**Kick-off: ceiling-mounted angiography C-arm system**

Hospitals are turning operating theatres into hybrid rooms, and need X-ray imaging that can be moved out of the surgeon's way. The client is a specialist maker that sells through dealers, whose own fitters install and service the system. We supply the C-arm stand, the patient table with floating top, and a movable suspension for one large display: 300 systems a year.

**Stand**
- Travel along the table at least 2,600 mm.
- Three turns about one fixed point in the patient: ±80° about the vertical; 100° and 160° about the patient's long axis, at 45°/s or more; ±80° along the C.
- At least 700 mm clear between that point and the curved arm; detector distance adjustable by 250 mm.

**Table**
- Patient 250 kg. Lift 250 mm; float by hand 1,000 mm along and 300 mm across.
- 1,100 mm at the head end free of metal.

**Given parts**
- Tube 62 kg, collimator 24 kg, detector 21 kg (field 300 x 400 mm).
- Display 58 inch, 50 kg, VESA 400.
- High-voltage cables 17 mm thick, bend radius 80 mm, with rigid plugs 36 x 200 mm.

**Room**
- Ceiling struts 41 x 41 mm run across the room at 700 mm pitch, undersides 2,910 mm over the floor; the display has a set of its own.
- Installed mass at most 2,100 kg.

**Safety**
- IEC 60601-1 and 60601-2-43.
- A cover that faces the patient stops the drives at a push of 60 N or less.
- Nothing drops if the mains or one drive part fails.

**Cost and shop**
- Factory cost at most 60,000 euros, without tube, collimator, detector and display.
- We are a fabrication and assembly shop. Our machine tools take no workpiece over 200 kg, and large steel moulds will not pay back at this volume.

**Design reasoning**

## What hangs over the patient

About 1,030 kg moves under the ceiling. The C and its arm hang to one side of their pivot, so I estimate 6 kN m of overturning moment there. The table's worst case is a 250 kg patient with his head at the board's end and the top floated fully out: his weight acts some 0.8 m from that end (estimate), 450 mm beyond the metal frame.

## Three axes through one point

The swivel axis is vertical, the propeller axis follows the patient, and the roll axis runs across. They meet 1,065 mm over the floor. The chain is rails, carriage, slewing ring, L-arm, hub, sleeve, C.

| Choice | Taken | Alternative | Why it loses |
|---|---|---|---|
| Swivel place | over the patient | over the arm's leg | the beam would move about 2 m in a 90° swing |
| L-arm | hollow iron casting with inserted seats | welded, machined box | with 10 mm walls 0.95 × 3.1 m × 78.5 kg/m² = 231 kg, over our 200 kg |
| Roll drive | two steel-cord belts | curved 20 x 20 steel rack | 3.4 m × 3.1 kg/m = 11 kg in joined segments, against 1.1 kg |
| Balance | 31 kg of plates, brakes hold the rest | full balance | 900 N m / (9.81 × 0.7 m) = 130 kg more on the ceiling |
| Rails | one extrusion for stand, display and bridge | lighter display rail | a second die and stock, against the cost aim |

## An arm that no machine can take

The L-arm is estimated at 300 kg. It is cast round one core with 16 mm walls, and its holes are drilled in a jig. The precise seats for hub bearing and reducer are milled in a 310 mm aluminium housing, which is potted into the iron in 3 mm of steel-filled epoxy. The same jig casts the slewing ring's bed, so the two axes meet. The screws under the ring bear on spherical washers, because the cast skin beneath them may lean.

Of the slewing ring's 24 M12 screws on a 380 mm circle, the most loaded sees 4 × 6,000 / (24 × 0.38) = 2.6 kN from the moment. About 440 kg hangs on the hub's crossed-roller bearing, up to some 1.15 m in front of it when the C is rolled: 5 kN m (estimate).

## A C that rolls in its sleeve

The C is a 340 mm wide aluminium channel of 1,020 mm outer radius. Five rollers a side run in its flanks, and three a side stay engaged at either end of the roll. The tracks are routed after bending, and steel inserts keep the rollers off the aluminium.

The belts lie round the C's back and loop over a 40-tooth pinion. Peak torque pulls them with 2,000 / 1.018 = 2.0 kN. A second brake sits on the pinion's shaft, so a broken motor belt or gearhead does not release the C. It gives 50 N m, and the unbalance asks 900 / 1.018 × 0.032 = 28 N m of it. Both brakes reach the C through the pinion, which a single key would leave to one part. So it has two keys, one toward each brake, and either bears the peak alone: 2.0 kN × 32 / 20 = 3.2 kN on 3 x 20 mm of its flank, or 53 MPa.

## What each drive must hold

| Axis | Need | Rated |
|---|---|---|
| Carriage | 1,030 kg × 0.3 m/s² + 100 N drag = 410 N | 700 N |
| Swivel | 690 kg m² (estimate) × 0.21 rad/s² = 145 N m | 400 N m |
| Propeller | 1,050 N m unbalance (estimate) | 1,220 N m |
| Roll | 900 N m unbalance (estimate) | 1,300 N m |
| Detector lift | 60 kg × 9.81 = 590 N | 800 N |
| Detector turn | friction | 15 N m |
| Table lift | (250 + 330) kg × 9.81 = 5.7 kN | 8 kN |
| Display lift | 80 kg (estimate) × 9.81 = 785 N | 1.5 kN |

The propeller motor gives 3.2 N m × 480 × 0.8 = 1,230 N m, and 4,500 rpm / 480 is 56°/s.

The display's bridge and trolley are moved by hand. Bridge and display weigh about 210 kg, and their rollers drag with some 20 N (estimates). On that alone, a knock that sets them off at 0.3 m/s would carry them 210 × 0.3² / (2 × 20) = 0.47 m, into someone or into the moving C. So sprung friction brakes of 30 N each rub under the rails, one at either end of the bridge and one on the trolley. They stop the bridge within 210 × 0.3² / (2 × 60) = 0.16 m, and the trolley with its 105 kg within 105 × 0.3² / (2 × 30) = 0.16 m.

## A table that reaches out

Fully out, the load stands 2,020 mm from the pedestal's middle. The cross guides are 490 mm apart, so the front pair carries 2,450 × (2,020 + 245) / 490 = 11.3 kN from the patient. With the top also 180 mm across, the worse of its two blocks, which stand 88 mm apart, sees 5.7 kN + 2,450 N × 180 / (2 × 88) = 8.2 kN. That is why these are roller guides. On the mast, 2,450 N × 1.93 m over blocks 205 mm apart gives 11.5 kN a block from the patient alone, so these are size 30. Magnet brakes hold both floats until a button releases them.

A safety nut guards the lift's screw. The motor's brake alone would leave the 5.7 kN to one part, so a second brake acts on the screw by a belt of its own, and holds 8 kN.

## Covers that feel a touch

The detector's surround and the collimator's cap each stand on four 45° cones, pressed into their seats by 8 N springs. Against the springs alone, a push along the beam needs 4 × 8 = 32 N. From the side, at a friction of 0.2, it needs 32 × 1.2 / 0.8 = 48 N. Over the patient, the surround's own weight of about 20 N also holds its cones down: that makes 52 N along the beam and 52 × 1.2 / 0.8 = 78 N from the side. With the tube over the patient, the cap's some 14 N (estimate) make (32 + 14) × 1.2 / 0.8 = 69 N from the side. The springs of the four switches come on top, and their force must be settled before release. Switches open after 1 mm. Capacitive foils slow and stop the stand before contact.

## Pieces and processes

| Pieces | Material | Process, and what it asks |
|---|---|---|
| Rails, top frame | aluminium 6063-T6 | extruded; constant section, drilled in jigs |
| Carriage, table structure | steel S355 | cut, partly welded; seats milled |
| L-arm | ductile iron | sand cast; windows for the core |
| Sleeve frame | aluminium A356 | sand cast; sides routed |
| Cheeks | aluminium 6061-T6 | routed from plate |
| C profile | aluminium 6063-T6 | extruded, rolled; 1.5 mm stock in the tracks |
| Track inserts | spring steel | rolled strip |
| Large covers | ABS V0 | vacuum formed, 4 mm; draft, no steel mould |
| Hub collar, motor cover | ABS V0 | injection moulded; 3 mm walls with draft, two moulds for pieces under 330 mm |
| Pedestal shell, bellows | HDPE, PVC | rotationally moulded, routed open |

Bearings, guides, servo drives, belts, actuators, the carbon table board and the lifting column are bought.

## A way for rigid plugs

A 200 mm plug cannot pass a closed bend of 80 mm radius. So the ceiling boom is a channel with a screwed lid, the hose elbows are in halves, and the hose saddle is open toward the C. Hoses hang in loops between the moving bodies. Amplifiers sit near their motors, which keeps the bundle thin.

## Fitting and service

The hangers and the stand's rails go up first, then carriage, L-arm, sleeve and C. The near cheek closes the sleeve round the C. Tube, detector, cables and covers follow, then table and display. The swivel gearmotor lifts out upward with its pinion while the arm hangs.

## Check against the brief

| Target | Verdict |
|---|---|
| Carriage 2,600 mm | met only with the arm swung aside and the display parked: 3,000 mm between buffers |
| Swivel ±80°; propeller 100°/160°; roll ±80° | ±90°; 120°/185°; ±90° in free space; missed over the table: the client must say which angles he needs there |
| 45°/s | met, 55°/s |
| 700 mm clear | met, 806 mm at the hose saddle; the tube and detector housings at the C's ends reach further in |
| Detector 250 mm | met, 300 mm |
| Patient 250 kg | not shown: frame, guides, mast and floor anchors must be worked out for this load with the safety factors of IEC 60601-1, then tested |
| Lift 250 mm; float 1,000 and 300 mm | met with stand and display clear: 280; 1,200 and 360 mm |
| 1,100 mm free of metal | met for the top itself, 1,250 mm; the lead skirt hangs beside it, and must be swung out for oblique views |
| Given parts, cables, struts | parts and struts met; cables missed, since the bundle's middle bends at 80 mm and a cable on the inside of a bend tighter; elbows and ducts need wider bends, and the room for them in the C has to be worked out |
| 2,100 kg | not shown yet: planned at 1,750 kg, but the pieces add up to about 1,900 kg, which leaves under a tenth; to be weighed before release |
| 60 N touch | missed from the side: about 78 N at the surround and 69 N at the collimator's cap, each when over the patient; along the beam 52 N without the switches' springs, so still open; missed at the tube's pod and at the knuckle covers beside the detector, which do not give way |
| No drop after one failure | missed at the propeller and the detector lift, which have one brake each; met at the roll and the table lift for one failed brake, belt or key; open for a fault of their amplifiers, each of which releases both brakes of its axis: one brake of each needs a release channel of its own; open at the display's column, whose screw needs a safety nut; both then to be tested |
| IEC standards | to be tested |
| 60,000 euros | not costed: bought parts and shop hours must be added up; served by the shared rail, unmachined arm and formed covers |

Full roll needs the display parked, the stand drawn back 1,200 mm and the table top at its foot end; the controller must limit it elsewhere. The propeller's one brake sits behind its reducer, and its drive has only 16% torque in hand over the estimated unbalance. The hub needs a second brake on the reducer's output side, which must hold the full unbalance and for which the hub has no room yet, and the unbalance must be measured before motor and reducer are settled. A safety nut guards the detector lift's screw, but does not make up for its single brake: the screw needs a second one, for which space must first be made between motor and nut. The tube's pod is rigid and relies on its foils. Its covers, the knuckle covers and the flanks of surround and cap need pressure-sensitive pads that stop the drives below 60 N; on surround and cap these must be so light that each still gives way below 60 N along the beam and stays seated when under the patient, also aslant, where its weight pulls sideways too, and the foils must be tested under them.

The model below has none of these changes yet. The second brakes, the separate brake releases, the column's safety nut, the pads, the wider cable bends, the table's strength, the force of the switches' springs, the weighing, the measured unbalance and the client's answer on the angles all hold up its release.

design.py (build123d, millimetres) builds the pieces and their assembly, and ends with product, the parts list, where each made piece names the folder of its shop programs. Its other words: bodies: what moves as one, the first standing still; joins: how the copies of a body hold; joints: a tree, each at 0 in the pose drawn; stops: copies that meet at the end of a range; couples: gears, screws, belts and cables; followers: pushed along until they touch; springs: their two ends; cables: drawn only; order: each copy with the way it comes from, and how far; show: about six seconds of the product at work; stands: false if it is held, hung or bolted down; mounted: what a wall, door or bench holds; carries: the load of its use; yearly: how many are made in a year; spec: the ratings, loads, sizes and flows of such a product; drives: what moves each axis; tools: tool points with their payload. Part 1 of 6:

FILE: design.py
"""Ceiling-mounted angiography system: C-arm stand, patient table and display suspension."""

import math
from collections import Counter, namedtuple
from functools import cache

from build123d import *


# ======================================================================== sizes
ISO, CEILING = 1065, 2910
COVER_WALL, COVER_DRAFT, RIM_GAP, MOULDED_WALL, LID_T = 4, 3, 0.4, 3, 3
CAST_WALL, CAST_DRAFT = 16, 1
EDGE_BREAK, THIN_BREAK, CAST_BREAK, DIE_R = 0.5, 0.2, 1.5, 1  # edges that a hand meets: chamfers on plate, on thin sheet and sawn ends, and against a cast skin, and the radius of extruded corners
SEAM_W, SEAM_DEPTH, POD_SEAM, SHELL_SEAM, PLUG_D = 3, 1, 60, 40, 16  # seam lines, how far two of them lie under their covers' tops, and the holes of the round plugs

# Track roller, and the channel that it runs in; its eccentrics take up the play
ROLLER_D, ROLLER_REACH, ROLLER_PLAY = 52.5, 29, 0.25
STRIP_W, STRIP_T = 25, 3
TRACK_HALF = ROLLER_D / 2 + ROLLER_PLAY
GROOVE_HALF, GROOVE_DEPTH = TRACK_HALF + STRIP_T, 26

# Ceiling rails: one extrusion for stand, display and bridge
RAIL_H, RAIL_BACK, RAIL_BOLT_Y, RAIL_PITCH, HANGER_T = 90, 58, 29, 700, 20
STAND_HANGER, HANGER_BOLTS, STRUT_BOLTS = (100, 280), (-25, 25), (-125, -90, 90, 125)  # its strut bolts stand on both sides of the rollers' line
RAIL_Z = CEILING - HANGER_T - RAIL_H / 2
RAIL_LENGTH, RAIL_X, RAIL_Y = 4300, -280, 390
SHORT_RAIL, DISPLAY_RAIL_X, DISPLAY_RAIL_Y = 3000, 1950, 1000
STOP_SIZE, BUFFER_H, BUFFER_DROP = (80, 80, 50), 20, 36

# Carriage
CARRIAGE_TRAVEL, CARRIAGE_HALF = 3000, 445
TUBE_SIZE, TUBE_HALF, TUBE_Z = 80, 440, 2740
TUBE_X, TUBE_PORT_Y, SWITCH_Y = CARRIAGE_HALF - TUBE_SIZE / 2, 250, -392
FENDER_Y, FENDER_Z, DISTANCE_SENSOR_Y = 200, 2725, 100  # buffers and a sensor toward the display's bridge
DECK_X, DECK_Y, DECK_Z, PLATE_T = CARRIAGE_HALF - TUBE_SIZE, 372, 2696, 20
DECK_TOP, ROLLER_Y = DECK_Z + PLATE_T, RAIL_Y - ROLLER_REACH
FIXTURE_HOLES, DECK_PORT = [(x, y) for x in (-320, 320) for y in (-290, 290)], (330, -60)
RACK_LENGTH, RACK_H, PINION_D, PINION_X = 3100, 17, 50, -270  # module 2, 25 teeth
RACK_SCREWS, RACK_SCREW_Y, RACK_FLANGE, RACK_SLOT = range(-1500, 1501, 500), 5, 8, 8.5  # the middle screw locates the rack, and the others stand in slots along it
PINION_Z = RAIL_Z - RAIL_H / 2 - RACK_H - PINION_D / 2 - 0.3
# The boom is a channel with a lid underneath: the cables' plugs pass the lid's ports straight, and the cables are then laid in
BOOM_W, BOOM_H, BOOM_WALL, BOOM_BOSS, BOOM_LID_T, BOOM_LENGTH, BOOM_PORTS, PORT_D = 90, 74, 4, (12, 16), 6, 1120, (520, 1030), 62
BOOM_X, BOOM_Z, BOOM_SCREWS, BOOM_LID_SCREWS = DECK_X + BOOM_W / 2, TUBE_Z - TUBE_SIZE / 2 - BOOM_H, (120, 250, 380), (30, 440, 600, 950, 1105)
SKIRT_SIZE, SKIRT_T, SKIRT_Y = 90, 4, 430

# Swivel: slewing ring 414 with inner teeth
SLEW_OD, SLEW_RACE, SLEW_Z, SLEW_TOP = 486, 412, 2636, DECK_Z + 2
SLEW_INNER_H, SLEW_OUTER_PCD, SLEW_INNER_PCD, SLEW_BOLTS = 48, 456, 380, 24
# The inner ring's screws bear on spherical washers DIN 6319 C, in cones that a drill's point cuts into the cast skin; the cap's window lets that drill pass
SLEW_GRIP, BALL_WASHER, BALL_SEAT_D, BALL_SEAT_SINK, HEAD_WINDOW_D = 24, (24, 13), 25, 1, 410
MODULE, RING_TEETH, SWIVEL_TEETH, BACKLASH, ROOT_FILLET = 5, 67, 17, 0.3, 2.1
SWIVEL_OFFSET = MODULE * (RING_TEETH - SWIVEL_TEETH) / 2
SWIVEL_FACE, SWIVEL_HUB, SWIVEL_HUB_D, SWIVEL_FLANGE_T = 38, 20, 47, 12
# A dog on the L-arm meets a buffer under the deck just past each end of the range; pushed at 0.7 m/s at its grips, the arm brings 80 J
SWIVEL_RANGE, SWIVEL_OVERRUN, DOG_R, DOG_SIZE = 90, 1, 300, (56, 32, 39.9)
SWIVEL_STOP, SWIVEL_STOP_SCREWS, SWIVEL_BUFFER, SWIVEL_BUFFER_DROP = (80, 50, 45), (32, 64), (40, 35), 27

# L-arm, as corners (x, z, radius) of its side view
ARM_HALF, HEAD_R, HEAD_FLANK, BEAM_TOP, BEAM_BOTTOM, ARM_EDGE = 165, 260, 22, 2643, 2497, 12
ARM_BACK = [(-1085, BEAM_TOP, 20), (-1150, 2190, 900), (-1512, 1500, 900), (-1512, 888, 22)]
ARM_FRONT = [(-1378, 888, 22), (-1378, 1460, 800), (-985, 2110, 800), (-940, BEAM_BOTTOM, 15)]
# No machine takes the L-arm. Its seats are cored wide; in one jig, which makes the two axes meet, a milled housing is potted in at the hub
# and a bed is cast against a master of the slewing ring, both in steel-filled epoxy. All screws that carry the C pass through into the iron
BED_T, HOUSING_D, HOUSING_T, HUB_WALL_T = 3, 310, 50, 24
HUB_SEAT, REDUCER_SEAT, HOUSING_BACK = -1386, -1408, ARM_FRONT[0][0] - HOUSING_T
POCKET_FLOOR = HOUSING_BACK - BED_T
HUB_WALL = POCKET_FLOOR - HUB_WALL_T
HUB_OD, HUB_RACE, HUB_ID, HUB_W, HUB_OUTER_PCD, HUB_INNER_PCD = 295, 228, 160, 35, 270, 184  # crossed-roller ring 228
REDUCER_FLANGE, REDUCER_D, REDUCER_BORE, REDUCER_BACK, REDUCER_FACE, PROPELLER_RATIO = 208, 156, 164, -1470, -1380, 480
SHIM_T = 1  # shims are peeled to the gap that is measured at assembly
ENCODER_ANGLE, ENCODER_PORT_R, HUB_SPACER, HUB_SPACER_R = 135, 153.5, 30, 151.5  # read head and collar stand on the housing's rim
NECK_D, NECK_X, FLANGE_D, FLANGE_PCD = 326, -1318, 275, 250
DUCT_HALF, DUCT_RISE, BULGE_RISE, DUCT_TILT = 136, 100, 140, 14
LOW_SPACER, CAP_R = 40, 255
COVER_BOSS_X, COVER_BOSS_D = -735, 44  # the top cover's front screw goes into a cast boss, as high as the dog, which is also the casting's gate
TOP_COVER = [(-1052, -10), (-1046, LOW_SPACER + COVER_WALL - 1, 16), (-690, LOW_SPACER + COVER_WALL - 1, 80), (-606, -10)]
GRIP_X, GRIP_Z, GRIP_LENGTH, GRIP_LEAD = -1448, 1145, 290, 108

# C and sleeve, about the isocentre; angles run from +x over the top
C_OUT, C_LIP, C_IN, C_HALF, C_WEB, C_BACK = 1020, 935, 900, 170, 124, 1004
C_START, C_END, INNER_START, INNER_END, TRACK_R = 103.5, 297, 125, 233, 976
C_FLOOR = C_HALF - GROOVE_DEPTH
TRACK_FLARE, FLOOR_STRIP, TRACK_STOCK = 3, (14, 2), 1.5  # the tracks open over their last degrees; a steel strip bears the axial rollers
BELT_W, BELT_GAP, BELT_T, BELT_SEAT, BELT_BACK = 50, 0.5, 2.7, 1016, 1.5  # two belts AT5, of which each holds the C alone
BED_HALF, BELT_TOP, BELT_PITCH_R = BELT_W + 1, BELT_SEAT + BELT_T, BELT_SEAT + 1.8
CLAMP_T, CLAMP_LENGTH, CLAMP_WING, CLAMP_HALF, TOOTH_PLATE_T = 6, 30, 20, 141, 1.5  # each clamp presses six teeth into a toothed plate
SLEEVE_IN, SLEEVE_OUT, SLEEVE_START, SLEEVE_END, SLEEVE_BACK = 1028, 1118, 147, 235, -1162
SLEEVE_HALF, CHEEK_T, CHEEK_IN, CHEEK_OUT, CHEEK_EDGE = C_FLOOR + ROLLER_REACH, 25, 950, 1122, 8
CHEEK_Y = SLEEVE_HALF + CHEEK_T
CHEEK_ENDS = (SLEEVE_START - 0.5, SLEEVE_END + 0.5)
ROLLER_ANGLES = (156, 178, 200.25, 216, 232)  # three of them are in the track at either end of the roll
WIPER_SIZE, WIPER_CORNER = (50, 25, ROLLER_REACH - 1), 3  # at each end of a cheek a wiper fills the track to about 1 mm, so that nothing is drawn under the rollers
CHEEK_BOLT_R, CHEEK_BOLTS, CHEEK_DOWELS = 1066, (151, 162, 173, 184, 207, 220, 231), (156.5, 225.5)  # the second dowel lies in a slot that points to the first
ROLL_PINION_D, ROLL_SHAFT_R, ROLL_SHAFT_ANGLE, ROLL_MOTOR = 40 * 5 / math.pi, 1052, (C_START + C_END) / 2, (-1154, -242)  # 40 teeth, pitch 5
IDLER_D, IDLER_R, IDLER_SPREAD, IDLER_AXLE = 50, 1045.5, 3.2, 20  # they wrap the belts half round the pinion
ROLL_BRAKE_D, ROLL_BRAKE_H, ROLL_BRAKE_PCD, ROLL_BRAKE_HUB_D = 104, 55, 90, 54
ROLL_BIG, ROLL_SMALL, ROLL_BELT_W = 96.8, 56, 21  # pulleys of 38 and 22 teeth, pitch 8
TURN_BIG, TURN_SMALL, TURN_BELT_W = 95.5, 23.9, 16  # pulleys of 60 and 15 teeth, pitch 5
PULLEY_RIM, TAKE_UP = 2.5, 2  # a belt's motor slides so far each way in its slots, which sets the tension
ROLL_STOP_R, ROLL_STOP_SPREAD, ROLL_STOP_T, SLEEVE_SIDE = (SLEEVE_IN - 6, 1085), 6, 12, 18
ROLL_RANGE, ROLL_OVERRUN = 90, 0.4  # the belt clamps meet their buffers so far past the range
ROLL_BEARING, SHAFT_PORT = (67.98, 15, 60), 48  # seat of bearing 6008, its depth and relief; the ports pass the shaft with its key
SADDLE_ANGLE, SADDLE_R, BRIDGE_DUCT = 152, 853, (-1214, 320)
# The high-voltage cables are 17 thick and bend at 80; their rigid plugs are 36 across and 200 long. So every bend of their way opens:
# the elbows are in two halves, and the saddle is open toward a gap between the two lengths of the inner profile
SADDLE_GAP, SADDLE_LIP, BUNDLE_BEND = 3.1, 912, 80
HOSE_D, ELBOW_BEND, ELBOW_LEAD, ELBOW_TAIL, ELBOW_CUFF, CUFF_H = 64, BUNDLE_BEND, 10, 60, 30, 70
ELBOW_SCREWS, DUCT_FOOT, BACKING_T, BACKING_BORE = (35, (-33, 33)), 8, 5, PORT_D + 6

# Source: the focus lies 810 under the isocentre
TUBE_AXIS, TUBE_D, PORT_Z, SIDE_T = -880, 222, -756, 12
SIDE_IN = C_WEB - SIDE_T
CAP_BASE, CAP_TOP, CAP_HALF = -730, -484, 124
# Guards: cap and surround each stand on four cones, which springs press into their seats. A push along the beam lifts the cones, and so does
# a push from any side, by their flanks of 45 degrees; a switch under each opens after 1. It takes 32 N along the beam and 48 N across
GUARD_STROKE, GUARD_FLOAT, GUARD_RISE = 12, 6, 98  # how far a cover gives way along and across the beam, and how high it stands over what carries it
GUARD_FOOT, GUARD_BODY, GUARD_COLLAR, GUARD_SPRING = 8, 44, (20, 26), 58
CONE_NECK, CONE_D, SEAT_RISE, SEAT_T, SEAT_SINK, SEAT_SCREWS = 10, 30, 70, 5, 3, (-30, 30)
SEAT_BORE, CONE_FLOOR, GUARD_GAP = CONE_NECK + 2 * GUARD_FLOAT, GUARD_FOOT + GUARD_SPRING, GUARD_FLOAT + 1
GUARD_WIRE, GUARD_SPRING_D, GUARD_COILS, GUARD_FREE = 1.5, 24, 12, 80  # 8 N each at rest, 12.5 N pressed
COLLIMATOR_DECK, FOIL_SIZES, FOIL_T = CAP_TOP - COVER_WALL - GUARD_RISE, {"Sensor foil": (300, 50), "Nose foil": (140, 50)}, 1.5
COVER_R, COVER_SCREW_R = 946, 940.5
POD = [(-415, -810, 230), (-190, -712, 500), (40, -672, 800), (335, -728, 260), (476, -850, 40), (476, -975, 30), (-640, -975, 30), (-640, -640, 30)]
KNUCKLE = [(-215, 462, 30), (-215, 950, 30), (-600, 950, 30), (-600, 674, 30), (-405, 810, 55), (-345, 462, 60)]
CAP = [(205, -10), (196, 102, 300), (108, CAP_TOP - CAP_BASE, 40)]
LIFT_PLATE = [(-157, 560, 15), (-157, 900, 15), (-232, 1010), (-530, 900), (-472, 805, 15), (-388, 815, 30), (-320, 482, 25), (-272, 482, 10), (-272, 560, 15)]
TRIM, TRIM_T, KNUCKLE_SPACER = [(-230, 490, 20), (-230, 895, 15), (-393, 832, 15), (-333, 490, 35)], 20, (-290, 720)  # they offset a part of the tube's weight; the drives and their brakes hold the rest

LIFT_RANGE = (-290, 10)
FACE_Z, SURROUND_H, SURROUND_HALF, SURROUND_DROP = 335, 112, 240, 8
PANEL_TOP, ARM_Z, ARM_T = FACE_Z + SURROUND_H, 452, 12
ARM_TOP = ARM_Z + ARM_T
COLUMN_X, COLUMN_HALF, COLUMN_TOP = (-240, -140), 100, 960
# Guides: height, block width and length, its holes along and across, their thread; rail width, height and hole pitch, the depth of its counterbores
Guide = namedtuple("Guide", "what block h width length along across thread rail rail_h pitch sink grams")
BALL_20 = Guide("ball guide", "Guide block", 30, 44, 77, 36, 32, 5, 20, 17.5, 60, 8.5, 300)
ROLLER_20 = Guide("roller guide", "Roller block", 30, 44, 86, 36, 32, 5, 20, 17.5, 60, 8.5, 380)
BALL_30 = Guide("ball guide", "Mast block", 42, 60, 97, 40, 40, 8, 28, 26, 80, 12, 850)
GUIDE_H, BLOCK_LENGTH, GUIDE_GAUGE = BALL_20.h, BALL_20.length, 65
BASE_X, BASE_Z, SCREW_X, NUT_Z, SCREW_LEAD = COLUMN_X[0] - GUIDE_H, (476, 680), -273, 912, 5
LIFT_BLOCKS = (ARM_TOP + LIFT_RANGE[1] + BLOCK_LENGTH / 2, 618)
TURNTABLE = [(-137, -112, 18), (-50, -188, 120), (190, -188, 170), (190, 188, 170), (-50, 188, 120), (-137, 112, 18)]
TURNTABLE_SPACER, TURN_MOTOR_X, TURN_BELT_Z = 60, 126, 488
TURN_PULLEY_H, TURN_FEET = TURN_BELT_W + 2 * PULLEY_RIM, [(x, y) for x in (-19, 19) for y in (-26, 26)]
RING_OD, RING_RACE, RING_ID, RING_W, RING_OUTER_PCD, RING_INNER_PCD = 120, 85, 55, 15, 105, 65  # crossed-roller ring 85
RING_SINK, REGISTER, LEAD_IN = 5.5, 2, 0.8  # its counterbores, the depth of its seats, and their chamfers
LOOP_Y, LOOP_PORT, LOOP_FOOT, LOOP_CLAMP_Z = 106, (-189, 865), 650, 790  # cables and hoses hang in loops beside the column
HOOD_X, HOOD_DEPTH, HOOD_Z, HOOD_HALF, HOOD_NOTCH = -213, 85, (466, 1000), 131, 24

TABLE_X, TABLE_LIFT, FLOAT_Y, FLOAT_X = 1850, (-50, 230), 180, (-550, 650)
SHELL_SIZE, SHELL_BOTTOM, SHELL_TOP, SHELL_WALL, SHELL_SEAM_DEPTH = (880, 490), 105, (620, 410), 5, 0.5
PLINTH_SIZE, PLINTH_H, BAND_T, GROMMET_D, PLINTH_PORTS = (776, 386), 362, 1.5, 28, [(-220, 40), (220, 40)]  # at full height the shell still covers 27 of the plinth
STRAP_SIZE, STRAP_Z, STRAP_SCREWS = (40, 3), (40, 340), ((-11, 11), (60, 320))  # straps join the plinth's halves into a ring
BELLOWS_SIZE, BELLOWS_TOP, BELLOWS_WALL, PLEATS = (820, 440), 645, 2.5, 5
# All rails and blocks of the table lie in milled seats; of each pair, one lies against its seat's shoulder, and the other is run in parallel
SEAT_DEPTH, SEAT_PLAY, SEAT_CORNER, SLIDE_FIXTURE = 1, 4, 10, [(x, y) for x in (-300, 300) for y in (-100, 100)]
FLOAT_GAP, CROSS_BLOCKS, FLOAT_BLOCKS = GUIDE_H - 2 * SEAT_DEPTH, (-44, 44), (-300, 300)
TABLE_DECK, STEEL_T, SLIDE_T, TABLE_DECK_Z, DECK_SEAM = (836, 456), 12, 15, 685, (205, 660)
CROSS_SIZE, CROSS_Z, CROSS_GAUGE = (780, 540), TABLE_DECK_Z + SLIDE_T + FLOAT_GAP, 245
FRAME_Z, FRAME_H, FRAME_HALF, FLOAT_GAUGE = CROSS_Z + SLIDE_T + FLOAT_GAP, 34, 245, 170
KEEL_HALF, KEEL_Z = 136, FRAME_Z - 25  # the frame reaches down between its rails
TOP_Z, TOP_T, TOP_HALF = FRAME_Z + FRAME_H, 35, 250
HEAD_END, FRAME_START, BOARD_END, FOOT_END = -2270, -1020, 130, 920
ANCHOR_HOLES = [(x, y) for x in (-310, 310) for y in (-130, 130)]  # for the building's M12 floor anchors
MAST_X, MAST_SIZE, MAST_WALL, MAST_TOP, ACTUATOR_X, LIFT_HALF = 60, (100, 200), 10, 612, -90, 150
MAST_BLOCKS, DECK_SCREWS = (125, 330), ((-150, 150), (-105, 105))
# The mast's foot is open toward the rails, so that their seats can be milled after welding; the lift's back is milled by itself, and screwed in
MAST_FOOT, MAST_FOOT_SCREWS, LIFT_BACK_SCREWS = (MAST_X + 2, 215, 135), ((190, 40), (190, 110), (85, 120)), (100, 180, 260, 340, 560, 640)
LIFT_BACK_HOLES = ((0, 130), (0, 340), (-115, 500), (115, 500))  # they hold the plate on the mill
RISER_X, DECK_BUSH_X, BUSH_D, BRAKE_PORT_D, JUNCTION_AT, TABLE_AMPLIFIER = 310, 205, 25, 10, (275, -80), (285, 30)
DECK_BRAKE, CROSS_BRAKE, BRAKE_SIZE, DECK_SENSOR, CROSS_SENSOR = (-352, 0), (125, -219), (110, 46), (-204, 0), (160, -148)
SIDE_RAIL_Y, SIDE_RAIL_Z, SIDE_RAIL_LENGTH = 280, FRAME_Z + FRAME_H / 2, 1940  # accessory rail 25 x 10
HOOK_PLAY = 0.3  # behind the accessory rail, under the lips of what hangs on it
FRAME_X = (FRAME_START + FOOT_END) / 2
# The skirt's bar runs above the deck, and its panels begin where they stay clear of the pedestal at full float; it swings aside on a friction hinge
SKIRT_BAR_Z, SKIRT_BAR_BEND, SKIRT_START, SKIRT_PITCH, SKIRT_PANELS, SKIRT_HEM, SKIRT_SWING = SIDE_RAIL_Z - 65, 40, 165, 195, 4, 70, (-15, 90)

# Display suspension
BRIDGE_X, BRIDGE_Y, BRIDGE_Z, BRIDGE_GAUGE, TRUCK_LENGTH = 820, 350, 2695, 130, 500
BRIDGE_STOP, TROLLEY_STOP = 1420, 1300
TROLLEY_Y, TROLLEY_Z, TROLLEY_LENGTH, DISPLAY_TURN, DISPLAY_LIFT = 725, 2600, 300, 18, (-220, 100)
HEAD_TOP, HEAD_H, HEAD_HALF, HEAD_LENGTH, HEAD_WALL = 2075, 70, 65, 820, 8
DISPLAY_SIZE, DISPLAY_Z = (1340, 100, 810), 1575  # 58 inch
HOOP_D, HOOP_HALF, HOOP_BOTTOM, HOOP_BEND, HOOP_GAP = 30, 730, 1105, 90, 300
HOOP_TOP = HEAD_TOP - HEAD_WALL - HOOP_D / 2
TURN_STOP_R, PILLAR_END, PILLAR_FLANGE = 78, HEAD_TOP + RING_W + 10, 16
HOOP_CORE_D, HOOP_CORE_LENGTH = 25.7, 110  # solid bar in the tube's ends, under the screws

LIGHT, DARK, BEIGE, BLACK = "#c8c9c5 paint", "#74767d paint", "#e6c28c paint", "#1c1c1e plastic"
GREY, STEEL, ALU = "#93959a paint", "steel", "aluminium"
UP, DOWN, NEAR, FAR, HEAD, FOOT = (0, 0, 1), (0, 0, -1), (0, -1, 0), (0, 1, 0), (-1, 0, 0), (1, 0, 0)


# ======================================================================== sketches and features
def polar(r, angle):
    return r * math.cos(math.radians(angle)), r * math.sin(math.radians(angle))


def tan(angle):
    return math.tan(math.radians(angle))


def outline(corners, grow=0):
    """A face through corners (u, v) or (u, v, radius), grown all round by grow."""
    if sum(a[0] * b[1] - a[1] * b[0] for a, b in zip(corners, corners[1:] + corners[:1])) < 0:
        corners = corners[::-1]
    points, bends, edges = [Vector(c[0], c[1]) for c in corners], [], []
    for k, corner in enumerate(corners):
        into, out = (points[k] - points[k - 1]).normalized(), (points[(k + 1) % len(points)] - points[k]).normalized()
        turn = math.atan2(into.cross(out).Z, into.dot(out))
        at = points[k] + Vector(into.Y + out.Y, -into.X - out.X) * (grow / (1 + into.dot(out)))
        r = corner[2] + grow * math.copysign(1, turn) if len(corner) > 2 else 0
        leg = max(r, 0) * math.tan(abs(turn) / 2)
        bends.append((at - into * leg, at + (out - into).normalized() * (r / math.cos(turn / 2) - r), at + out * leg) if leg else (at, at))
    for bend, following in zip(bends, bends[1:] + bends[:1]):
        if len(bend) == 3:
            edges.append(Edge.make_three_point_arc(*bend))
        if (following[0] - bend[-1]).length > 1e-6:
            edges.append(Edge.make_line(bend[-1], following[0]))
    return Face(Wire(edges))


def corners_of(u0, u1, v0, v1, r=0):
    return [(u, v, r) if r else (u, v) for u, v in ((u0, v0), (u1, v0), (u1, v1), (u0, v1))]


def rect(u0, u1, v0, v1, r=0):
    return outline(corners_of(u0, u1, v0, v1, r))


def centred(width, height, r=0, u=0, v=0):
    return rect(u - width / 2, u + width / 2, v - height / 2, v + height / 2, r)


def disc(d, u=0, v=0):
    return Face(Wire.make_circle(d / 2, Plane((u, v, 0))))


def hexagon(across_flats):
    return outline([polar(across_flats / math.sqrt(3), 60 * k) for k in range(6)])


def sector(r0, r1, a0, a1):
    arcs = [Edge.make_three_point_arc(*(polar(r, a) for a in angles)) for r, angles in ((r1, (a0, (a0 + a1) / 2, a1)), (r0, (a1, (a0 + a1) / 2, a0)))]
    return Face(Wire([arcs[0], Edge.make_line(polar(r1, a1), polar(r0, a1)), arcs[1], Edge.make_line(polar(r0, a0), polar(r1, a0))]))


def teardrop(a, ra, b, rb):
    """The face round two circles."""
    way = math.degrees(math.atan2(b[1] - a[1], b[0] - a[0]))
    open_ = math.degrees(math.acos((ra - rb) / math.dist(a, b)))
    p, q = ([Vector(*c) + Vector(*polar(r, way + t)) for t in turns] for c, r, turns in ((a, ra, (open_, 180, -open_)), (b, rb, (-open_, 0, open_))))
    return Face(Wire([Edge.make_three_point_arc(*p), Edge.make_line(p[2], q[0]), Edge.make_three_point_arc(*q), Edge.make_line(q[2], p[0])]))


def slot(d, centre, way):
    """A hole of diameter d, drawn out by the belt's take-up along way."""
    return teardrop(*[v for s in (-1, 1) for v in (tuple(Vector(centre) + Vector(way).normalized() * s * TAKE_UP)[:2], d / 2)])


def seam_line(corners):
    return outline(corners, SEAM_W / 2) - outline(corners, -SEAM_W / 2)


def rounded(face, r, where=lambda corner: True):
    face = face.faces()[0]
    return face.fillet_2d(r, [v for v in face.vertices() if where(v)])


def mirrored(half):
    """A section's corners, completed across u = 0."""
    return half + [(-c[0], *c[1:]) for c in half[::-1]]


def gear(teeth, tip_r, root_r, thicker):
    """Involute teeth of 20 degrees, the first on +x, each thicker than half a pitch by thicker."""
    pitch_r = MODULE * teeth / 2
    base_r = pitch_r * math.cos(math.radians(20))
    involute = lambda r: math.degrees(math.tan(t := math.acos(min(base_r / r, 1))) - t)
    half = lambda r: 90 / teeth + math.degrees(thicker / 2 / pitch_r) + involute(pitch_r) - involute(r)
    low = max(base_r, root_r)
    radii, edges = [low + (tip_r - low) * f for f in (0, 0.1, 0.3, 0.6, 1)], []
    for k in range(teeth):
        a, step = 360 * k / teeth, 360 / teeth
        edges += [Edge.make_spline([Vector(*polar(r, a + s * half(r))) for r in radii]) for s in (-1, 1)]
        foot = half(low) + math.degrees(ROOT_FILLET / root_r) * (root_r < low)
        for s in (-1, 1) if root_r < low else ():
            neck = polar(root_r + ROOT_FILLET, a + s * (half(low) + 0.2))
            edges += [Edge.make_line(polar(low, a + s * half(low)), neck), Edge.make_tangent_arc(polar(root_r, a + s * foot), polar(1, a + s * (foot - 90)), neck)]
        edges.append(Edge.make_three_point_arc(*(polar(tip_r, a + s * half(tip_r)) for s in (-1, 0, 1))))
        edges.append(Edge.make_three_point_arc(polar(root_r, a + foot), polar(root_r, a + step / 2), polar(root_r, a + step - foot)))
    return Face(Wire(edges))


CUT = Mode.SUBTRACT


def plan(sketch, z0, z1, mode=Mode.ADD):
    """A sketch in x and y, extruded from z0 to z1."""
    extrude(Plane.XY.offset(z0) * sketch, amount=z1 - z0, dir=UP, mode=mode)


def side(sketch, y0, y1, mode=Mode.ADD):
    """A sketch in x and z, extruded from y0 to y1."""
    extrude(Plane.XZ.offset(-y0) * sketch, amount=y1 - y0, dir=FAR, mode=mode)


def front(sketch, x0, x1, mode=Mode.ADD):
    """A sketch in y and z, extruded from x0 to x1."""
    extrude(Plane.YZ.offset(x0) * sketch, amount=x1 - x0, dir=FOOT, mode=mode)


def turned(profile, mode=Mode.ADD):
    """A profile of (radius, z), revolved about z."""
    revolve(Plane.XZ * outline(profile), Axis.Z, mode=mode)


def curved(section, a0, a1):
    """A section of (y, radius), swept round the isocentre from a0 to a1."""
    x, z = polar(1, a0)
    revolve(Plane((0, 0, 0), x_dir=FAR, z_dir=(z, 0, -x)) * outline(section), Axis((0, 0, 0), NEAR), a1 - a0)


def two_sided(corners):
    """Corners (u, v, radius), completed across v = 0."""
    return corners + [(u, -v, *r) for u, v, *r in corners[::-1]]


def rim(part, axis, end):
    return part.faces().sort_by(axis)[end].outer_wire().edges()


def deburr(part, axis, size=THIN_BREAK):
    """Breaks the edges of both end faces along that axis."""
    faces = part.faces().sort_by(axis)
    chamfer(faces[0].edges() + faces[-1].edges(), size)


def tub(plane, corners, depth, edge, wall=0, draft=COVER_DRAFT):
    """A drafted body on a plane with its top edge rounded; with wall, the room inside it, which begins below the plane."""
    below = 10 if wall else 0
    with BuildPart() as body:
        extrude(Plane.XY.offset(-below) * outline(corners, below * tan(draft) - wall), amount=depth - wall + below, taper=draft)
        if edge:
            fillet(rim(body, Axis.Z, -1), edge - wall)
    return plane.location * body.part


def hood(plane, corners, half, edge, wall=0, draft=COVER_DRAFT):
    """A side view (x, z in the plane's frame) between two drafted flanks, with its edges rounded."""
    top = max(c[1] for c in corners) + 20
    with BuildPart() as body:
        side(outline(corners, -wall), -half - 20, half + 20)
        front(outline(mirrored([(half - wall + 10 * tan(draft), -10), (half - wall - top * tan(draft), top)])), -2000, 2000, Mode.INTERSECT)
        flanks = [face for face in body.faces() if abs(face.normal_at().Y) > 0.99]
        fillet([e for face in flanks for e in face.edges() if e.center().Z > -5], edge - wall)
    return plane.location * body.part


def lead_in(d, at, out):
    """Chamfers the mouth of a seat of diameter d, which lies at that place and looks out."""
    add(Solid.make_cone(d / 2 - 1, d / 2 + LEAD_IN, LEAD_IN + 1, Plane(Vector(at) - Vector(out) * (LEAD_IN + 1), z_dir=out)), mode=CUT)


def shell(body, wall=COVER_WALL):
    """A hollow cover: its body less the room in it."""
    add(body(0))
    add(body(wall), mode=CUT)


# ======================================================================== places and fastenings
def spot(x, y, z, out=UP, along=None):
    return Plane((x, y, z), x_dir=along, z_dir=out).location


def ring(frame, pcd, count, start=0):
    return [frame * Pos(*polar(pcd / 2, start + 360 * k / count)) for k in range(count)]


def grid(frame, xs, ys=(0,)):
    return [frame * Pos(x, y) for x in xs for y in ys]


def each(frames, spots):
    return [frame * s for frame in frames for s in spots]


def on_flank(r, angle, y):
    """A spot on a side of the C or the sleeve, looking outward."""
    x, z = polar(r, angle)
    return STAND * spot(x, y, z, FAR if y > 0 else NEAR)


def radial(r, angle, y=0):
    """A spot on the C that looks away from the isocentre; its x runs across."""
    x, z = polar(r, angle)
    return STAND * spot(x, y, z, (x, 0, z), FAR)


HERE, STAND, TABLE = Location(), Pos(0, 0, ISO), Pos(TABLE_X, 0, 0)
HALF_TURN, FLIP = Rot(0, 0, 180), Rot(180, 0, 0)
BOTH = (HERE, HALF_TURN)
PIECES, PLACES, SEAMS, BLOCKS, WASHERS = {}, {}, {}, {}, {}
WASHER_SIZES = {6: ("Washer", 12, 6.4, 1.6), 10: ("Large washer", 20, 10.5, 2)}
PITCH = {3: 0.5, 4: 0.7, 5: 0.8, 6: 1, 8: 1.25, 10: 1.5, 12: 1.75, 16: 2}
CLEARANCE = {3: 3.4, 4: 4.5, 4.2: 4.5, 5: 5.5, 6: 6.6, 8: 9, 10: 11, 12: 13.5}
TAP_DRILL = {3: 2.5, 4: 3.3, 4.2: 3.3, 5: 4.2, 6: 5, 8: 6.8, 10: 8.5, 12: 10.2, 16: 14}
HEAD_D = {3: 5.5, 4: 7, 4.2: 8, 5: 8.5, 6: 10, 8: 13, 10: 16, 12: 18}
# Screws are of class 10.9, and are set with thread locker.
STANDARD = {"Cap screw": "ISO4762 M", "Button screw": "ISO7380 M", "Flat screw": "ISO10642 M", "Set screw": "ISO4026 M", "Tapping screw": "TAPPING "}
STUDS = {"Track roller": (16, 18), "Buffer": (8, 14), "Swivel buffer": (8, 14), "Hub spacer": (3, 6), "Limit switch": (12, 20), "Board spacer": (3, 6), "Clamp knob": (8, 20),
         "Guard switch": (10, 9), "Distance sensor": (12, 20), "Float sensor": (12, 20), "Earth stud": (6, 10)}
SPACERS = {"Spacer 20": 20, "Spacer 30": 30, "Spacer 40": LOW_SPACER, "Spacer 46": C_HALF - C_WEB, "Spacer 50": 50, "Spacer 60": TURNTABLE_SPACER, "Spacer 70": SEAT_RISE, "Spacer 100": DUCT_RISE, "Spacer 140": BULGE_RISE}
STUDS.update({name: (6, 10) for name in SPACERS})
Seam = namedtuple("Seam", "piece kind d length spots copies through into grip sink wall")
Bore = namedtuple("Bore", "at along d depth tap tap_depth countersink counterbore sink")


def place(name, body, places):
    first = len(PLACES.setdefault(name, []))
    PLACES[name] += [(body, at) for at in places]
    return [f"{name}-{first + k + 1}" for k in range(len(places))]


def made(name, body, material, finish, *places):
    PIECES[name] = {"folder": name.lower().replace(" ", "_").replace("-", "_"), "material": material, "finish": finish}
    place(name, body, places)


def bought(name, body, what, grams, finish, *places):
    PIECES[name] = {"bought": what, "grams": grams, "finish": finish}
    place(name, body, places)


def places(name):
    return [at for _, at in PLACES[name]]


def fasten(label, screw, spots, through=(), into=None, grip=0, sink=0, wall=0, body=None):
    """A row of screws or studs. Each spot lies under a head and looks outward. The screws pass the pieces named in through, grip thick in all
    under a counterbore sink deep, and take their thread in into: a blind hole, or a hole through its wall."""
    through = (through,) if isinstance(through, str) else through
    if screw in STUDS:
        kind, (d, length) = screw, STUDS[screw]
    else:
        kind, _, size = screw.rpartition(" ")
        d, length = map(float, size.lstrip("M").split("x"))
        PIECES[screw] = {"bought": STANDARD[kind] + size.lstrip("M")}
    host = into or through[0]
    copies = [place(screw, body or nearest(host, s)[0], [s])[0] for s in spots]
    SEAMS[label] = Seam(screw, kind, d, length, spots, copies, through, into, grip, sink, wall)


def fasten_soft(label, screw, spots, cover, into, grip, wall=0):
    """Screws on washers, for plastic or aluminium; with no piece to go into, they pass several and take a nut."""
    d = int(screw.split("M")[-1].split("x")[0])
    washer, *_, thickness = WASHER_SIZES[d]
    PIECES[washer] = {"bought": f"ISO7089 M{d}"}
    WASHERS[label] = place(washer, nearest(cover if into else cover[0], spots[0])[0], spots)
    fasten(label, screw, each(spots, [Pos(0, 0, thickness)]), cover, into, grip + thickness, wall=wall)


def nearest(name, at):
    return min(PLACES[name], key=lambda copy: (copy[1].position - at.position).length)


def same_hole(a, b):
    """Two copies of a piece may use one hole, also from opposite sides."""
    apart = a.at - b.at
    return apart.cross(a.along).length < 0.1 and (apart.length < 0.1 or a.along.dot(b.along) < 0 and apart.length < a.depth and not a.countersink)


def bores(name):
    """The holes that its fastenings ask of a piece, in the piece's own frame."""
    found = []
    for seam in SEAMS.values():
        for s in seam.spots if name in (*seam.through, seam.into) else ():
            frame = Plane(nearest(name, s)[1].inverse() * s)
            at, along, d = frame.origin, -frame.z_dir, seam.d
            if name != seam.into:
                sunk = seam.sink if name == seam.through[0] else 0
                bore = Bore(at, along, CLEARANCE[d], seam.grip + 1, 0, 0, round(2.24 * d, 2) * (seam.kind == "Flat screw"), (HEAD_D[d] + 2) * bool(sunk), sunk)
            elif seam.kind == "Tapping screw":
                bore = Bore(at + along * seam.grip, along, TAP_DRILL[d], seam.wall + 1 if seam.wall else seam.length - seam.grip + 1, 0, 0, 0, 0, 0)
            else:
                thread = math.ceil((seam.wall + 0.5 * PITCH[d] if seam.wall else seam.length - seam.grip) + 1.6 * PITCH[d])
                bore = Bore(at + along * seam.grip, along, TAP_DRILL[d], math.ceil(thread + 1.6 * PITCH[d]), d, thread, 0, 0, 0)
            if not any(same_hole(bore, other) for other in found):
                found.append(bore)
    return found


@cache
def cutter(d, depth, tap, tap_depth, countersink, counterbore, sink):
    r, mouth = d / 2, (counterbore or countersink or tap or d) / 2
    profile = [(0, sink + 0.5), (mouth, sink + 0.5)]
    profile += [(mouth, 0), (r, 0)] if counterbore else [(mouth, 0), (r, r - mouth)] if countersink else [(mouth, -tap_depth), (r, -tap_depth)] if tap else []
    with BuildPart() as tool:
        turned(profile + [(r, -depth), (0, -depth - r / tan(59))])
    return tool.part.solid()


def drill(name):
    """Cuts all screw holes of the piece that is being built."""
    add([spot(*b.at, -b.along) * cutter(*b[2:]) for b in bores(name)], mode=CUT)


def copies(name, piece):
    return [at * piece for at in places(name)]


def screws(name):
    seam = next(s for s in SEAMS.values() if s.piece == name)
    return copies(name, make_screw(seam.kind, seam.d, seam.length))


# ======================================================================== layout: ceiling rails and carriage
PROFILE, BAR, SHEET, IRON, WELDED = "aluminium 6063-T6", "aluminium 6061-T6", "aluminium 5052-H32", "ductile iron", "structural steel S355"
STAND_RAILS = [Pos(RAIL_X, 0, RAIL_Z) * turn * Pos(0, RAIL_Y) for turn in BOTH]
DISPLAY_RAILS = [Pos(DISPLAY_RAIL_X, 0, RAIL_Z) * turn * Pos(0, DISPLAY_RAIL_Y) for turn in BOTH]
BRIDGE = Pos(BRIDGE_X, BRIDGE_Y, BRIDGE_Z)
BRIDGE_BEAMS = [BRIDGE * Rot(0, 0, -90) * turn * Pos(0, BRIDGE_GAUGE) for turn in BOTH]
STRIPS = [Pos(0, -STRIP_W / 2, s * (TRACK_HALF + STRIP_T / 2)) for s in (-1, 1)]
UNDER_RAIL = Pos(0, RAIL_BOLT_Y, -RAIL_H / 2)
CARRIAGE_STOP = CARRIAGE_TRAVEL / 2 + CARRIAGE_HALF + BUFFER_H


def end_stops(rails, reach):
    return each(rails, [UNDER_RAIL * turn * Pos(reach, 0) for turn in BOTH])


def ceiling_spots(rails, count):
    return each(rails, grid(UNDER_RAIL * FLIP, [RAIL_PITCH * (k - count // 2) for k in range(count)]))


made("Stand rail", "room", PROFILE, GREY, *STAND_RAILS)
made("Display rail", "room", PROFILE, GREY, *DISPLAY_RAILS)
made("Bridge beam", "bridge", PROFILE, GREY, *BRIDGE_BEAMS)
made("Long track", "room", "hardened shaft steel", STEEL, *each(STAND_RAILS, STRIPS))
made("Short track", "room", "hardened shaft steel", STEEL, *each(DISPLAY_RAILS, STRIPS))
place("Short track", "bridge", each(BRIDGE_BEAMS, STRIPS))
made("Rail hanger", "room", "mild steel S235", "black paint", *each(ceiling_spots(DISPLAY_RAILS, 5), [Pos(0, 0, -RAIL_H) * FLIP]))
made("Stand hanger", "room", WELDED, "black paint", *each(STAND_RAILS, grid(Pos(0, -STRIP_W / 2, RAIL_H / 2), [RAIL_PITCH * k for k in range(-3, 4)])))
made("End stop", "room", BAR, DARK, *end_stops(STAND_RAILS, CARRIAGE_STOP), *end_stops(DISPLAY_RAILS, BRIDGE_STOP))
place("End stop", "bridge", end_stops(BRIDGE_BEAMS, TROLLEY_STOP))
bought("Buffer", "room", "rubber buffer 30 x 20 with M8 stud", 30, "black rubber")
bought("Track roller", "room", "combined track roller 52.5, radial and axial, both set by eccentrics, with M16 stud", 400, STEEL)
bought("Limit switch", "room", "magnetic reed switch M12, 24 V, normally closed, opens at 8", 30, "brass")
# Each magnet opens its switch 20 before the buffer
bought("Switch magnet", "room", "self-adhesive magnet 40 x 12 x 2", 7, "blackened steel", *[spot(RAIL_X + s * (CARRIAGE_TRAVEL / 2 + TUBE_X), SWITCH_Y, RAIL_Z - RAIL_H / 2, DOWN, FOOT) for s in (-1, 1)])
bought("Board spacer", "room", "hexagon spacer M3 x 8, male and female", 1, "brass")
for name, length in SPACERS.items():
    bought(name, "room", f"hexagon spacer M6 x {length}, male and female", length * 0.6, "zinc steel")
fasten("Display rail", "Cap screw M10x130", ceiling_spots(DISPLAY_RAILS, 5), ("Display rail", "Rail hanger"), grip=RAIL_H + HANGER_T)  # into 41 mm ceiling struts
fasten("Stand hanger", "Cap screw M12x45", each(places("Stand hanger"), grid(FLIP, (0,), STRUT_BOLTS)), "Stand hanger", grip=HANGER_T)  # likewise
fasten_soft("Stand rail", "Cap screw M10x110", each(ceiling_spots(STAND_RAILS, 7), grid(HERE, HANGER_BOLTS)), "Stand rail", "Stand hanger", RAIL_H, HANGER_T)
for k, rail in enumerate(("Stand rail", "Display rail", "Bridge beam")):
    stops = places("End stop")[4 * k:4 * k + 4]
    fasten(f"{rail} stops", "Cap screw M8x65", each(stops, grid(Pos(0, 0, -STOP_SIZE[2]) * FLIP, (36, 66))), "End stop", rail, STOP_SIZE[2])
    fasten(f"{rail} buffers", "Buffer", each(stops, [spot(0, 0, -BUFFER_DROP, HEAD)]), into="End stop")

RACK_SET = "rack set, module 2, 3100 long, with pinion of 25 teeth"
RACK = STAND_RAILS[0] * Pos(PINION_X, 0, -RAIL_H / 2)
CARRIAGE_DRIVE = spot(PINION_X, ROLLER_Y - PLATE_T, PINION_Z, FAR, FOOT)
SWIVEL_DRIVE = spot(SWIVEL_OFFSET, 0, DECK_TOP, DOWN, HEAD)
SWIVEL_PINION = spot(SWIVEL_OFFSET, 0, SLEW_Z + SLEW_INNER_H - 2, DOWN, HEAD)
bought("Rack", "room", RACK_SET, 11000, "blackened steel", RACK)
fasten("Rack", "Cap screw M5x16", grid(RACK * Pos(0, RACK_SCREW_Y, -RACK_FLANGE) * FLIP, RACK_SCREWS), "Rack", "Stand rail", RACK_FLANGE)
made("Carriage deck", "carriage", WELDED, LIGHT, HERE)
made("Cross tube", "carriage", WELDED, LIGHT, *[turn * Pos(TUBE_X, 0, TUBE_Z) for turn in BOTH])
made("Roller plate", "carriage", WELDED, LIGHT, *[turn * Pos(0, ROLLER_Y) for turn in BOTH])
made("Carriage skirt", "carriage", PROFILE, GREY, *[turn * Pos(0, -SKIRT_Y, DECK_Z - SKIRT_T) for turn in BOTH])
made("Hose boom", "carriage", PROFILE, LIGHT, Pos(BOOM_X, 0, BOOM_Z))
made("Boom lid", "carriage", SHEET, LIGHT, Pos(BOOM_X, 0, BOOM_Z))
bought("Tube plug", "carriage", "ribbed plug for square tube 80", 45, BLACK, *[spot(x, s * TUBE_HALF, TUBE_Z, (0, s, 0)) for x in (-TUBE_X, TUBE_X) for s in (-1, 1)])
fasten("Carriage rollers", "Track roller", each(BOTH, [spot(x, ROLLER_Y, RAIL_Z, FAR) for x in (-410, -340, 340, 410)]), into="Roller plate", wall=PLATE_T)
fasten("Carriage limits", "Limit switch", [Pos(s * TUBE_X, SWITCH_Y, TUBE_Z + TUBE_SIZE / 2) for s in (-1, 1)], into="Cross tube", wall=6)
bought("Distance sensor", "carriage", "optical distance sensor M12, 24 V, range 1000", 30, BLACK)  # the carriage stops short of the display's bridge
fasten("Carriage fenders", "Buffer", [spot(CARRIAGE_HALF, s * FENDER_Y, FENDER_Z, FOOT) for s in (-1, 1)], into="Cross tube", wall=6)
fasten("Distance sensor", "Distance sensor", [spot(CARRIAGE_HALF, DISTANCE_SENSOR_Y, FENDER_Z, FOOT)], into="Cross tube", wall=6)
fasten("Carriage skirts", "Button screw M6x12", each(BOTH, grid(spot(0, 351, DECK_Z - SKIRT_T, DOWN, FOOT), (-300, 300))), "Carriage skirt", "Carriage deck", SKIRT_T)
fasten("Hose boom", "Cap screw M6x10", [spot(TUBE_X, y, BOOM_Z + BOOM_H - BOOM_WALL, DOWN) for y in BOOM_SCREWS], "Hose boom", "Cross tube", BOOM_WALL, wall=6)
fasten("Boom lid", "Button screw M4x16", [spot(BOOM_X + s * (BOOM_W - BOOM_BOSS[0]) / 2, y, BOOM_Z - BOOM_LID_T, DOWN) for s in (-1, 1) for y in BOOM_LID_SCREWS], "Boom lid", "Hose boom", BOOM_LID_T)

# Gearmotors: flange, bolt circle, pilot, shaft, its length, gearhead length, motor square, motor length
Gearmotor = namedtuple("Gearmotor", "flange pcd pilot shaft reach gearhead square length")
CARRIAGE_MOTOR = Gearmotor(62, 52, 40, 14, 65, 70, 60, 150)
SWIVEL_MOTOR = Gearmotor(160, 130, 110, 25, 92, 100, 60, 125)  # flange B5; the pinion passes the pilot's hole
ROLL_MOTOR_SIZE = Gearmotor(82, 70, 56, 19, 73, 90, 80, 175)
KEYS = {8: (2, 1), 14: (5, 2), 19: (6, 2.5), 25: (8, 3), 40: (12, 3)}  # DIN 6885 keys: width, height over the shaft
for name, body, shaft_body, what, grams, at in (
    ("Carriage", "carriage", "carriage pinion", "servo gearmotor 400 W 325 V, planetary 30:1, with brake, 24 V release clutch and absolute encoder", 3400, CARRIAGE_DRIVE),
    ("Swivel", "carriage", "swivel pinion", "servo gearmotor 200 W 325 V, angle planetary 300:1, flange B5 160, with brake, 24 V release clutch and absolute encoder", 9500, SWIVEL_DRIVE),
):
    bought(f"{name} gearmotor", body, what, grams, BLACK, at)
    bought(f"{name} motor shaft", shaft_body, what, 200 if name == "Carriage" else 650, STEEL, at)
bought("Carriage pinion", "carriage pinion", RACK_SET, 350, "blackened steel", CARRIAGE_DRIVE * Pos(0, 0, 27))
made("Swivel pinion", "swivel pinion", "alloy steel 42CrMo4", "blackened steel", SWIVEL_PINION)
fasten("Carriage gearmotor", "Cap screw M5x30", ring(CARRIAGE_DRIVE * Pos(0, 0, PLATE_T), CARRIAGE_MOTOR.pcd, 4, 45), "Roller plate", "Carriage gearmotor", PLATE_T)
fasten("Swivel gearmotor", "Cap screw M8x25", ring(SWIVEL_DRIVE * Pos(0, 0, -SWIVEL_FLANGE_T) * FLIP, SWIVEL_MOTOR.pcd, 4, 45), "Swivel gearmotor", "Carriage deck", SWIVEL_FLANGE_T, wall=PLATE_T)
made("Swivel stop", "carriage", WELDED, "zinc steel", *[
    Rot(0, 0, s * (SWIVEL_RANGE + SWIVEL_OVERRUN)) * spot(-DOG_R, -s * (DOG_SIZE[1] / 2 + SWIVEL_BUFFER[1]), DECK_Z, UP, (0, -s, 0)) for s in (-1, 1)
])
bought("Swivel buffer", "carriage", "elastomer profile damper 40 x 35 with M8 stud, 82 J over a stroke of 15", 55, "#b0602c plastic")
fasten("Swivel stops", "Cap screw M12x45", each(places("Swivel stop"), grid(Pos(0, 0, PLATE_T), SWIVEL_STOP_SCREWS)), "Carriage deck", "Swivel stop", PLATE_T)
fasten("Swivel buffers", "Swivel buffer", each(places("Swivel stop"), [spot(0, 0, -SWIVEL_BUFFER_DROP, HEAD)]), into="Swivel stop")

def set_screw(name, shaft, z, hub, length=8):
    """One set screw in the hub of a wheel, down on its key."""
    top = shaft / 2 + KEYS[shaft][1] + length
    fasten(name, f"Set screw M{5 if shaft > 8 else 3}x{length}", [places(name)[0] * spot(top, 0, z, FOOT)], into=name, grip=top - hub / 2, wall=(hub - shaft) / 2 - KEYS[shaft][1])


set_screw("Carriage pinion", CARRIAGE_MOTOR.shaft, 29, 36)
set_screw("Swivel pinion", SWIVEL_MOTOR.shaft, SWIVEL_FACE + SWIVEL_HUB / 2, SWIVEL_HUB_D)

# ======================================================================== layout: L-arm and propeller
SLEW = "slewing ring 414, sealed, preloaded, inner teeth module 5 x 67"
HUB_RING, REDUCER = "crossed-roller bearing RU228X, 160 x 295 x 35, sealed, inner ring tapped M10", "cycloidal reducer 1225 N m, 480:1"
PROPELLER_MOTOR, HUB_ENCODER = "servo motor 1.5 kW 325 V, 3.2 N m at 4500 rpm, with spring brake and absolute encoder", "absolute magnetic ring encoder 275, 24 V"
HUB = spot(0, 0, ISO, FOOT, UP)
made("L-arm", "l_arm", IRON, LIGHT, HERE)
made("Hub housing", "l_arm", BAR, ALU, HUB)
for name, grams in (("Hub bed", 700), ("Slewing bed", 250)):
    bought(name, "l_arm", "steel-filled epoxy resin, poured, 120 MPa in compression", grams, "#4a4c50 plastic", HUB if name == "Hub bed" else HERE)
bought("Hub spacer", "l_arm", f"hexagon spacer M3 x {HUB_SPACER}, male and female", 6, "zinc steel")
bought("Slewing outer ring", "carriage", SLEW, 17000, STEEL, HERE)
bought("Slewing inner ring", "l_arm", SLEW, 14000, STEEL, HERE)
fasten("Slewing outer ring", "Cap screw M12x40", ring(Pos(0, 0, DECK_TOP), SLEW_OUTER_PCD, SLEW_BOLTS, 7.5), "Carriage deck", "Slewing outer ring", DECK_TOP - SLEW_TOP)
fasten("Slewing inner ring", "Cap screw M12x45", ring(Pos(0, 0, SLEW_Z - SLEW_GRIP) * FLIP, SLEW_INNER_PCD, SLEW_BOLTS, 7.5), ("L-arm", "Slewing bed"), "Slewing inner ring", SLEW_GRIP)  # reached from below, behind the swivel cap
bought("Spherical washer", "l_arm", "spherical washer DIN 6319 C 13 for M12, hardened", 8, "blackened steel")
WASHERS["Slewing inner ring"] = place("Spherical washer", "l_arm", SEAMS["Slewing inner ring"].spots)
bought("Hub outer ring", "l_arm", HUB_RING, 6500, STEEL, HUB)
bought("Hub inner ring", "sleeve", HUB_RING, 4900, STEEL, HUB)
bought("Reducer case", "l_arm", REDUCER, 8000, "blackened steel", HUB)
bought("Reducer output", "sleeve", REDUCER, 5200, STEEL, HUB)
bought("Reducer input", "propeller rotor", REDUCER, 400, STEEL, HUB)
bought("Propeller motor", "l_arm", PROPELLER_MOTOR, 3400, BLACK, HUB)
bought("Propeller rotor", "propeller rotor", PROPELLER_MOTOR, 1100, STEEL, HUB)
bought("Encoder ring", "sleeve", HUB_ENCODER, 90, "blackened steel", HUB)
bought("Encoder head", "l_arm", HUB_ENCODER, 40, "blue plastic", HUB)
made("Hub collar", "l_arm", "ABS V0", "#c8c9c5 plastic", HUB)
made("Hub flange", "sleeve", "steel C45", "blackened steel", HUB)
bought("Hub shim", "sleeve", "laminated shim ring 128 x 40 x 1", 70, STEEL, HUB)  # so that the flange seats on bearing and reducer at once
HUB_FACE, FLANGE_BACK, FLANGE_FRONT = HUB_SEAT + HUB_W, NECK_X - 13, NECK_X + 3
COLLAR_EARS, ENCODER_FEET, EAR_X = (75, 195, 315), (ENCODER_ANGLE - 5, ENCODER_ANGLE + 5), ARM_FRONT[0][0] + HUB_SPACER
fasten("Reducer case", "Cap screw M8x25", ring(HUB * Pos(0, 0, REDUCER_SEAT + 10), 186, 12, 15), "Reducer case", "Hub housing", 10, wall=REDUCER_SEAT - HOUSING_BACK)
fasten("Hub outer ring", "Cap screw M10x90", ring(HUB * Pos(0, 0, HUB_FACE - 11), HUB_OUTER_PCD, 12), ("Hub outer ring", "Hub housing", "Hub bed"), "L-arm", HUB_FACE - 11 - POCKET_FLOOR, 11, wall=HUB_WALL_T)
fasten("Propeller motor", "Cap screw M6x20", ring(HUB * Pos(0, 0, REDUCER_BACK - 10) * FLIP, 90, 4, 45), "Propeller motor", "Reducer case", 10)
fasten("Hub spacers", "Hub spacer", [HUB * Rot(0, 0, a) * Pos(HUB_SPACER_R, 0, ARM_FRONT[0][0]) * Rot(0, 0, 90) for a in COLLAR_EARS + ENCODER_FEET], into="Hub housing")
fasten("Hub collar", "Cap screw M3x12", [HUB * Pos(*polar(HUB_SPACER_R, a), EAR_X + MOULDED_WALL) for a in COLLAR_EARS], "Hub collar", "Hub spacer", MOULDED_WALL)
fasten("Encoder head", "Cap screw M3x12", [HUB * Pos(*polar(HUB_SPACER_R, a), EAR_X + MOULDED_WALL) for a in ENCODER_FEET], "Encoder head", "Hub spacer", MOULDED_WALL)
fasten("Hub inner ring", "Cap screw M10x55", ring(HUB * Pos(0, 0, FLANGE_FRONT), HUB_INNER_PCD, 12), "Hub flange", "Hub inner ring", FLANGE_FRONT - HUB_FACE)
fasten("Reducer output", "Cap screw M10x40", ring(HUB * Pos(0, 0, REDUCER_FACE + 25), 100, 12), ("Hub flange", "Hub shim"), "Reducer output", 25 + SHIM_T)


def on_back(k, z, y=0):
    """A spot on straight k of the L-arm's back, at height z; its x runs down the leg."""
    (x0, z0, _), (x1, z1, _) = ARM_BACK[k:k + 2]
    down = Vector(x1 - x0, 0, z1 - z0).normalized()
    crest = spot(x0 + (x1 - x0) * (z - z0) / (z1 - z0), 0, z, (down.Z, 0, -down.X), down)
    return crest * Rot(math.copysign(CAST_DRAFT, y), 0, 0) * Pos(0, -y) if y else crest


def on_spacers(label, spacer, spots, into, cover, wall=0, crown=COVER_WALL):
    """A cover stands on spacers; crown is its thickness under the screws."""
    fasten(f"{label} spacers", spacer, spots, into=into, wall=wall)
    fasten_soft(label, "Button screw M6x12", each(spots, [Pos(0, 0, SPACERS[spacer] + crown)]), cover, spacer, crown)


DUCT = Plane((-1195, 0, 1900), x_dir=(polar(1, DUCT_TILT)[1], 0, polar(1, DUCT_TILT)[0]), z_dir=(-polar(1, DUCT_TILT)[0], 0, polar(1, DUCT_TILT)[1]))
DUCT_PORT = (-1548, 1430)
PORT_RISE = DUCT.to_local_coords(Vector(DUCT_PORT[0], 0, DUCT_PORT[1])).Z
DUCT_WALL = Vector(NEAR) + DUCT.z_dir * tan(COVER_DRAFT)
ARM_ELBOW = spot(DUCT_PORT[0], PORT_RISE * tan(COVER_DRAFT) - DUCT_HALF, DUCT_PORT[1], DUCT_WALL, Vector(FOOT).cross(DUCT_WALL))
CAP_Z, CAP_PORT = BEAM_BOTTOM - SPACERS["Spacer 30"] - COVER_WALL, (130, 95)
CAP_OUTLET = spot(*CAP_PORT, CAP_Z, DOWN, (-CAP_PORT[1], CAP_PORT[0], 0))
made("Back cover", "l_arm", "ABS V0", "#8b8d93 paint", HERE)
made("Top cover", "l_arm", "ABS V0", LIGHT, HERE)
made("Swivel cap", "l_arm", "ABS V0", LIGHT, HERE)
bought("Arm grip", "l_arm", "polyamide bow handle 290 with release button 24 V", 330, "#e6c28c plastic", *[spot(GRIP_X, s * ARM_HALF, GRIP_Z, (0, s, 0), UP) for s in (-1, 1)])
on_spacers("Back cover", "Spacer 100", [on_back(0, 2540), on_back(1, 2040), on_back(1, 1725)], "L-arm", "Back cover", CAST_WALL)
on_spacers("Back cover foot", "Spacer 140", [on_back(2, 984)], "L-arm", "Back cover", CAST_WALL)
on_spacers("Top cover", "Spacer 40", [Pos(-1000, 0, BEAM_TOP)], "L-arm", "Top cover", CAST_WALL)
fasten_soft("Top cover boss", "Button screw M6x12", [Pos(COVER_BOSS_X, 0, BEAM_TOP + LOW_SPACER + COVER_WALL)], "Top cover", "L-arm", COVER_WALL)
on_spacers("Swivel cap", "Spacer 30", grid(spot(0, 0, BEAM_BOTTOM, DOWN, FOOT), (-222, 222)), "L-arm", "Swivel cap", CAST_WALL)
fasten("Arm grips", "Cap screw M6x30", each(places("Arm grip"), grid(Pos(0, 0, 20), (-122, 122))), "Arm grip", "L-arm", 20, 28, wall=CAST_WALL)

# ======================================================================== layout: sleeve and roll drive
ROLL_SET = "belt rack set for an omega drive: two steel-cord belts 50 AT5, 3520 long, pinion of 40 teeth with bore 40, two idlers 50 on ball bearings with eccentric axles, two toothed clamping plates"
ROLL_GEARMOTOR = "servo gearmotor 750 W 325 V, planetary 12:1, with brake and absolute encoder"
ROLL_BRAKE = "spring brake 50 N m 24 V with absolute encoder, bore 40"
ROLL_SHAFT = polar(ROLL_SHAFT_R, ROLL_SHAFT_ANGLE)
ROLL_AXLE = STAND * spot(ROLL_SHAFT[0], 0, ROLL_SHAFT[1], NEAR, (-ROLL_SHAFT[0], 0, -ROLL_SHAFT[1]))
ROLL_DRIVE = STAND * spot(ROLL_MOTOR[0], -SLEEVE_HALF, ROLL_MOTOR[1], NEAR, (ROLL_MOTOR[0], 0, ROLL_MOTOR[1]))
# The belts pull the shaft's middle with 3.9 kN: it bends by 56 MPa, and tilts 4 minutes in its bearings
PULLEY_Y, ROLL_HUB, ROLL_HUB_D, ROLL_SHAFT_D, KEY_LENGTH = CHEEK_Y + 4, 62, 58, 40, 32
KEY_SEATS, KEY_DEPTH = (45, PULLEY_Y + 24, -CHEEK_Y - 24, -45), 5  # of the pinion, the pulley and the brake, and the pinion's second
IDLER_ANGLES, BELT_YS = [ROLL_SHAFT_ANGLE + s * IDLER_SPREAD for s in (-1, 1)], [s * (BELT_W + BELT_GAP) / 2 for s in (-1, 1)]
ROLL_STOP_Y = SLEEVE_HALF - SLEEVE_SIDE - ROLL_STOP_T
BELT_WAY = (ROLL_MOTOR[0] - ROLL_SHAFT[0], ROLL_MOTOR[1] - ROLL_SHAFT[1])
BELT_PLANE = Plane((ROLL_SHAFT[0], -CHEEK_Y, ROLL_SHAFT[1]), x_dir=(BELT_WAY[0], 0, BELT_WAY[1]), z_dir=NEAR)
MOTOR_SINK, MOTOR_END = 7, -ROLL_MOTOR_SIZE.gearhead - ROLL_MOTOR_SIZE.length
# The motor's cover leaves 33 before the sockets for their angled plugs, and these pass its port
MOTOR_COVER, MOTOR_PORT, MOTOR_PORT_D = two_sided([(-50, 50, 18), (50, 50, 30), (90, 24, 18)]), 60, 32
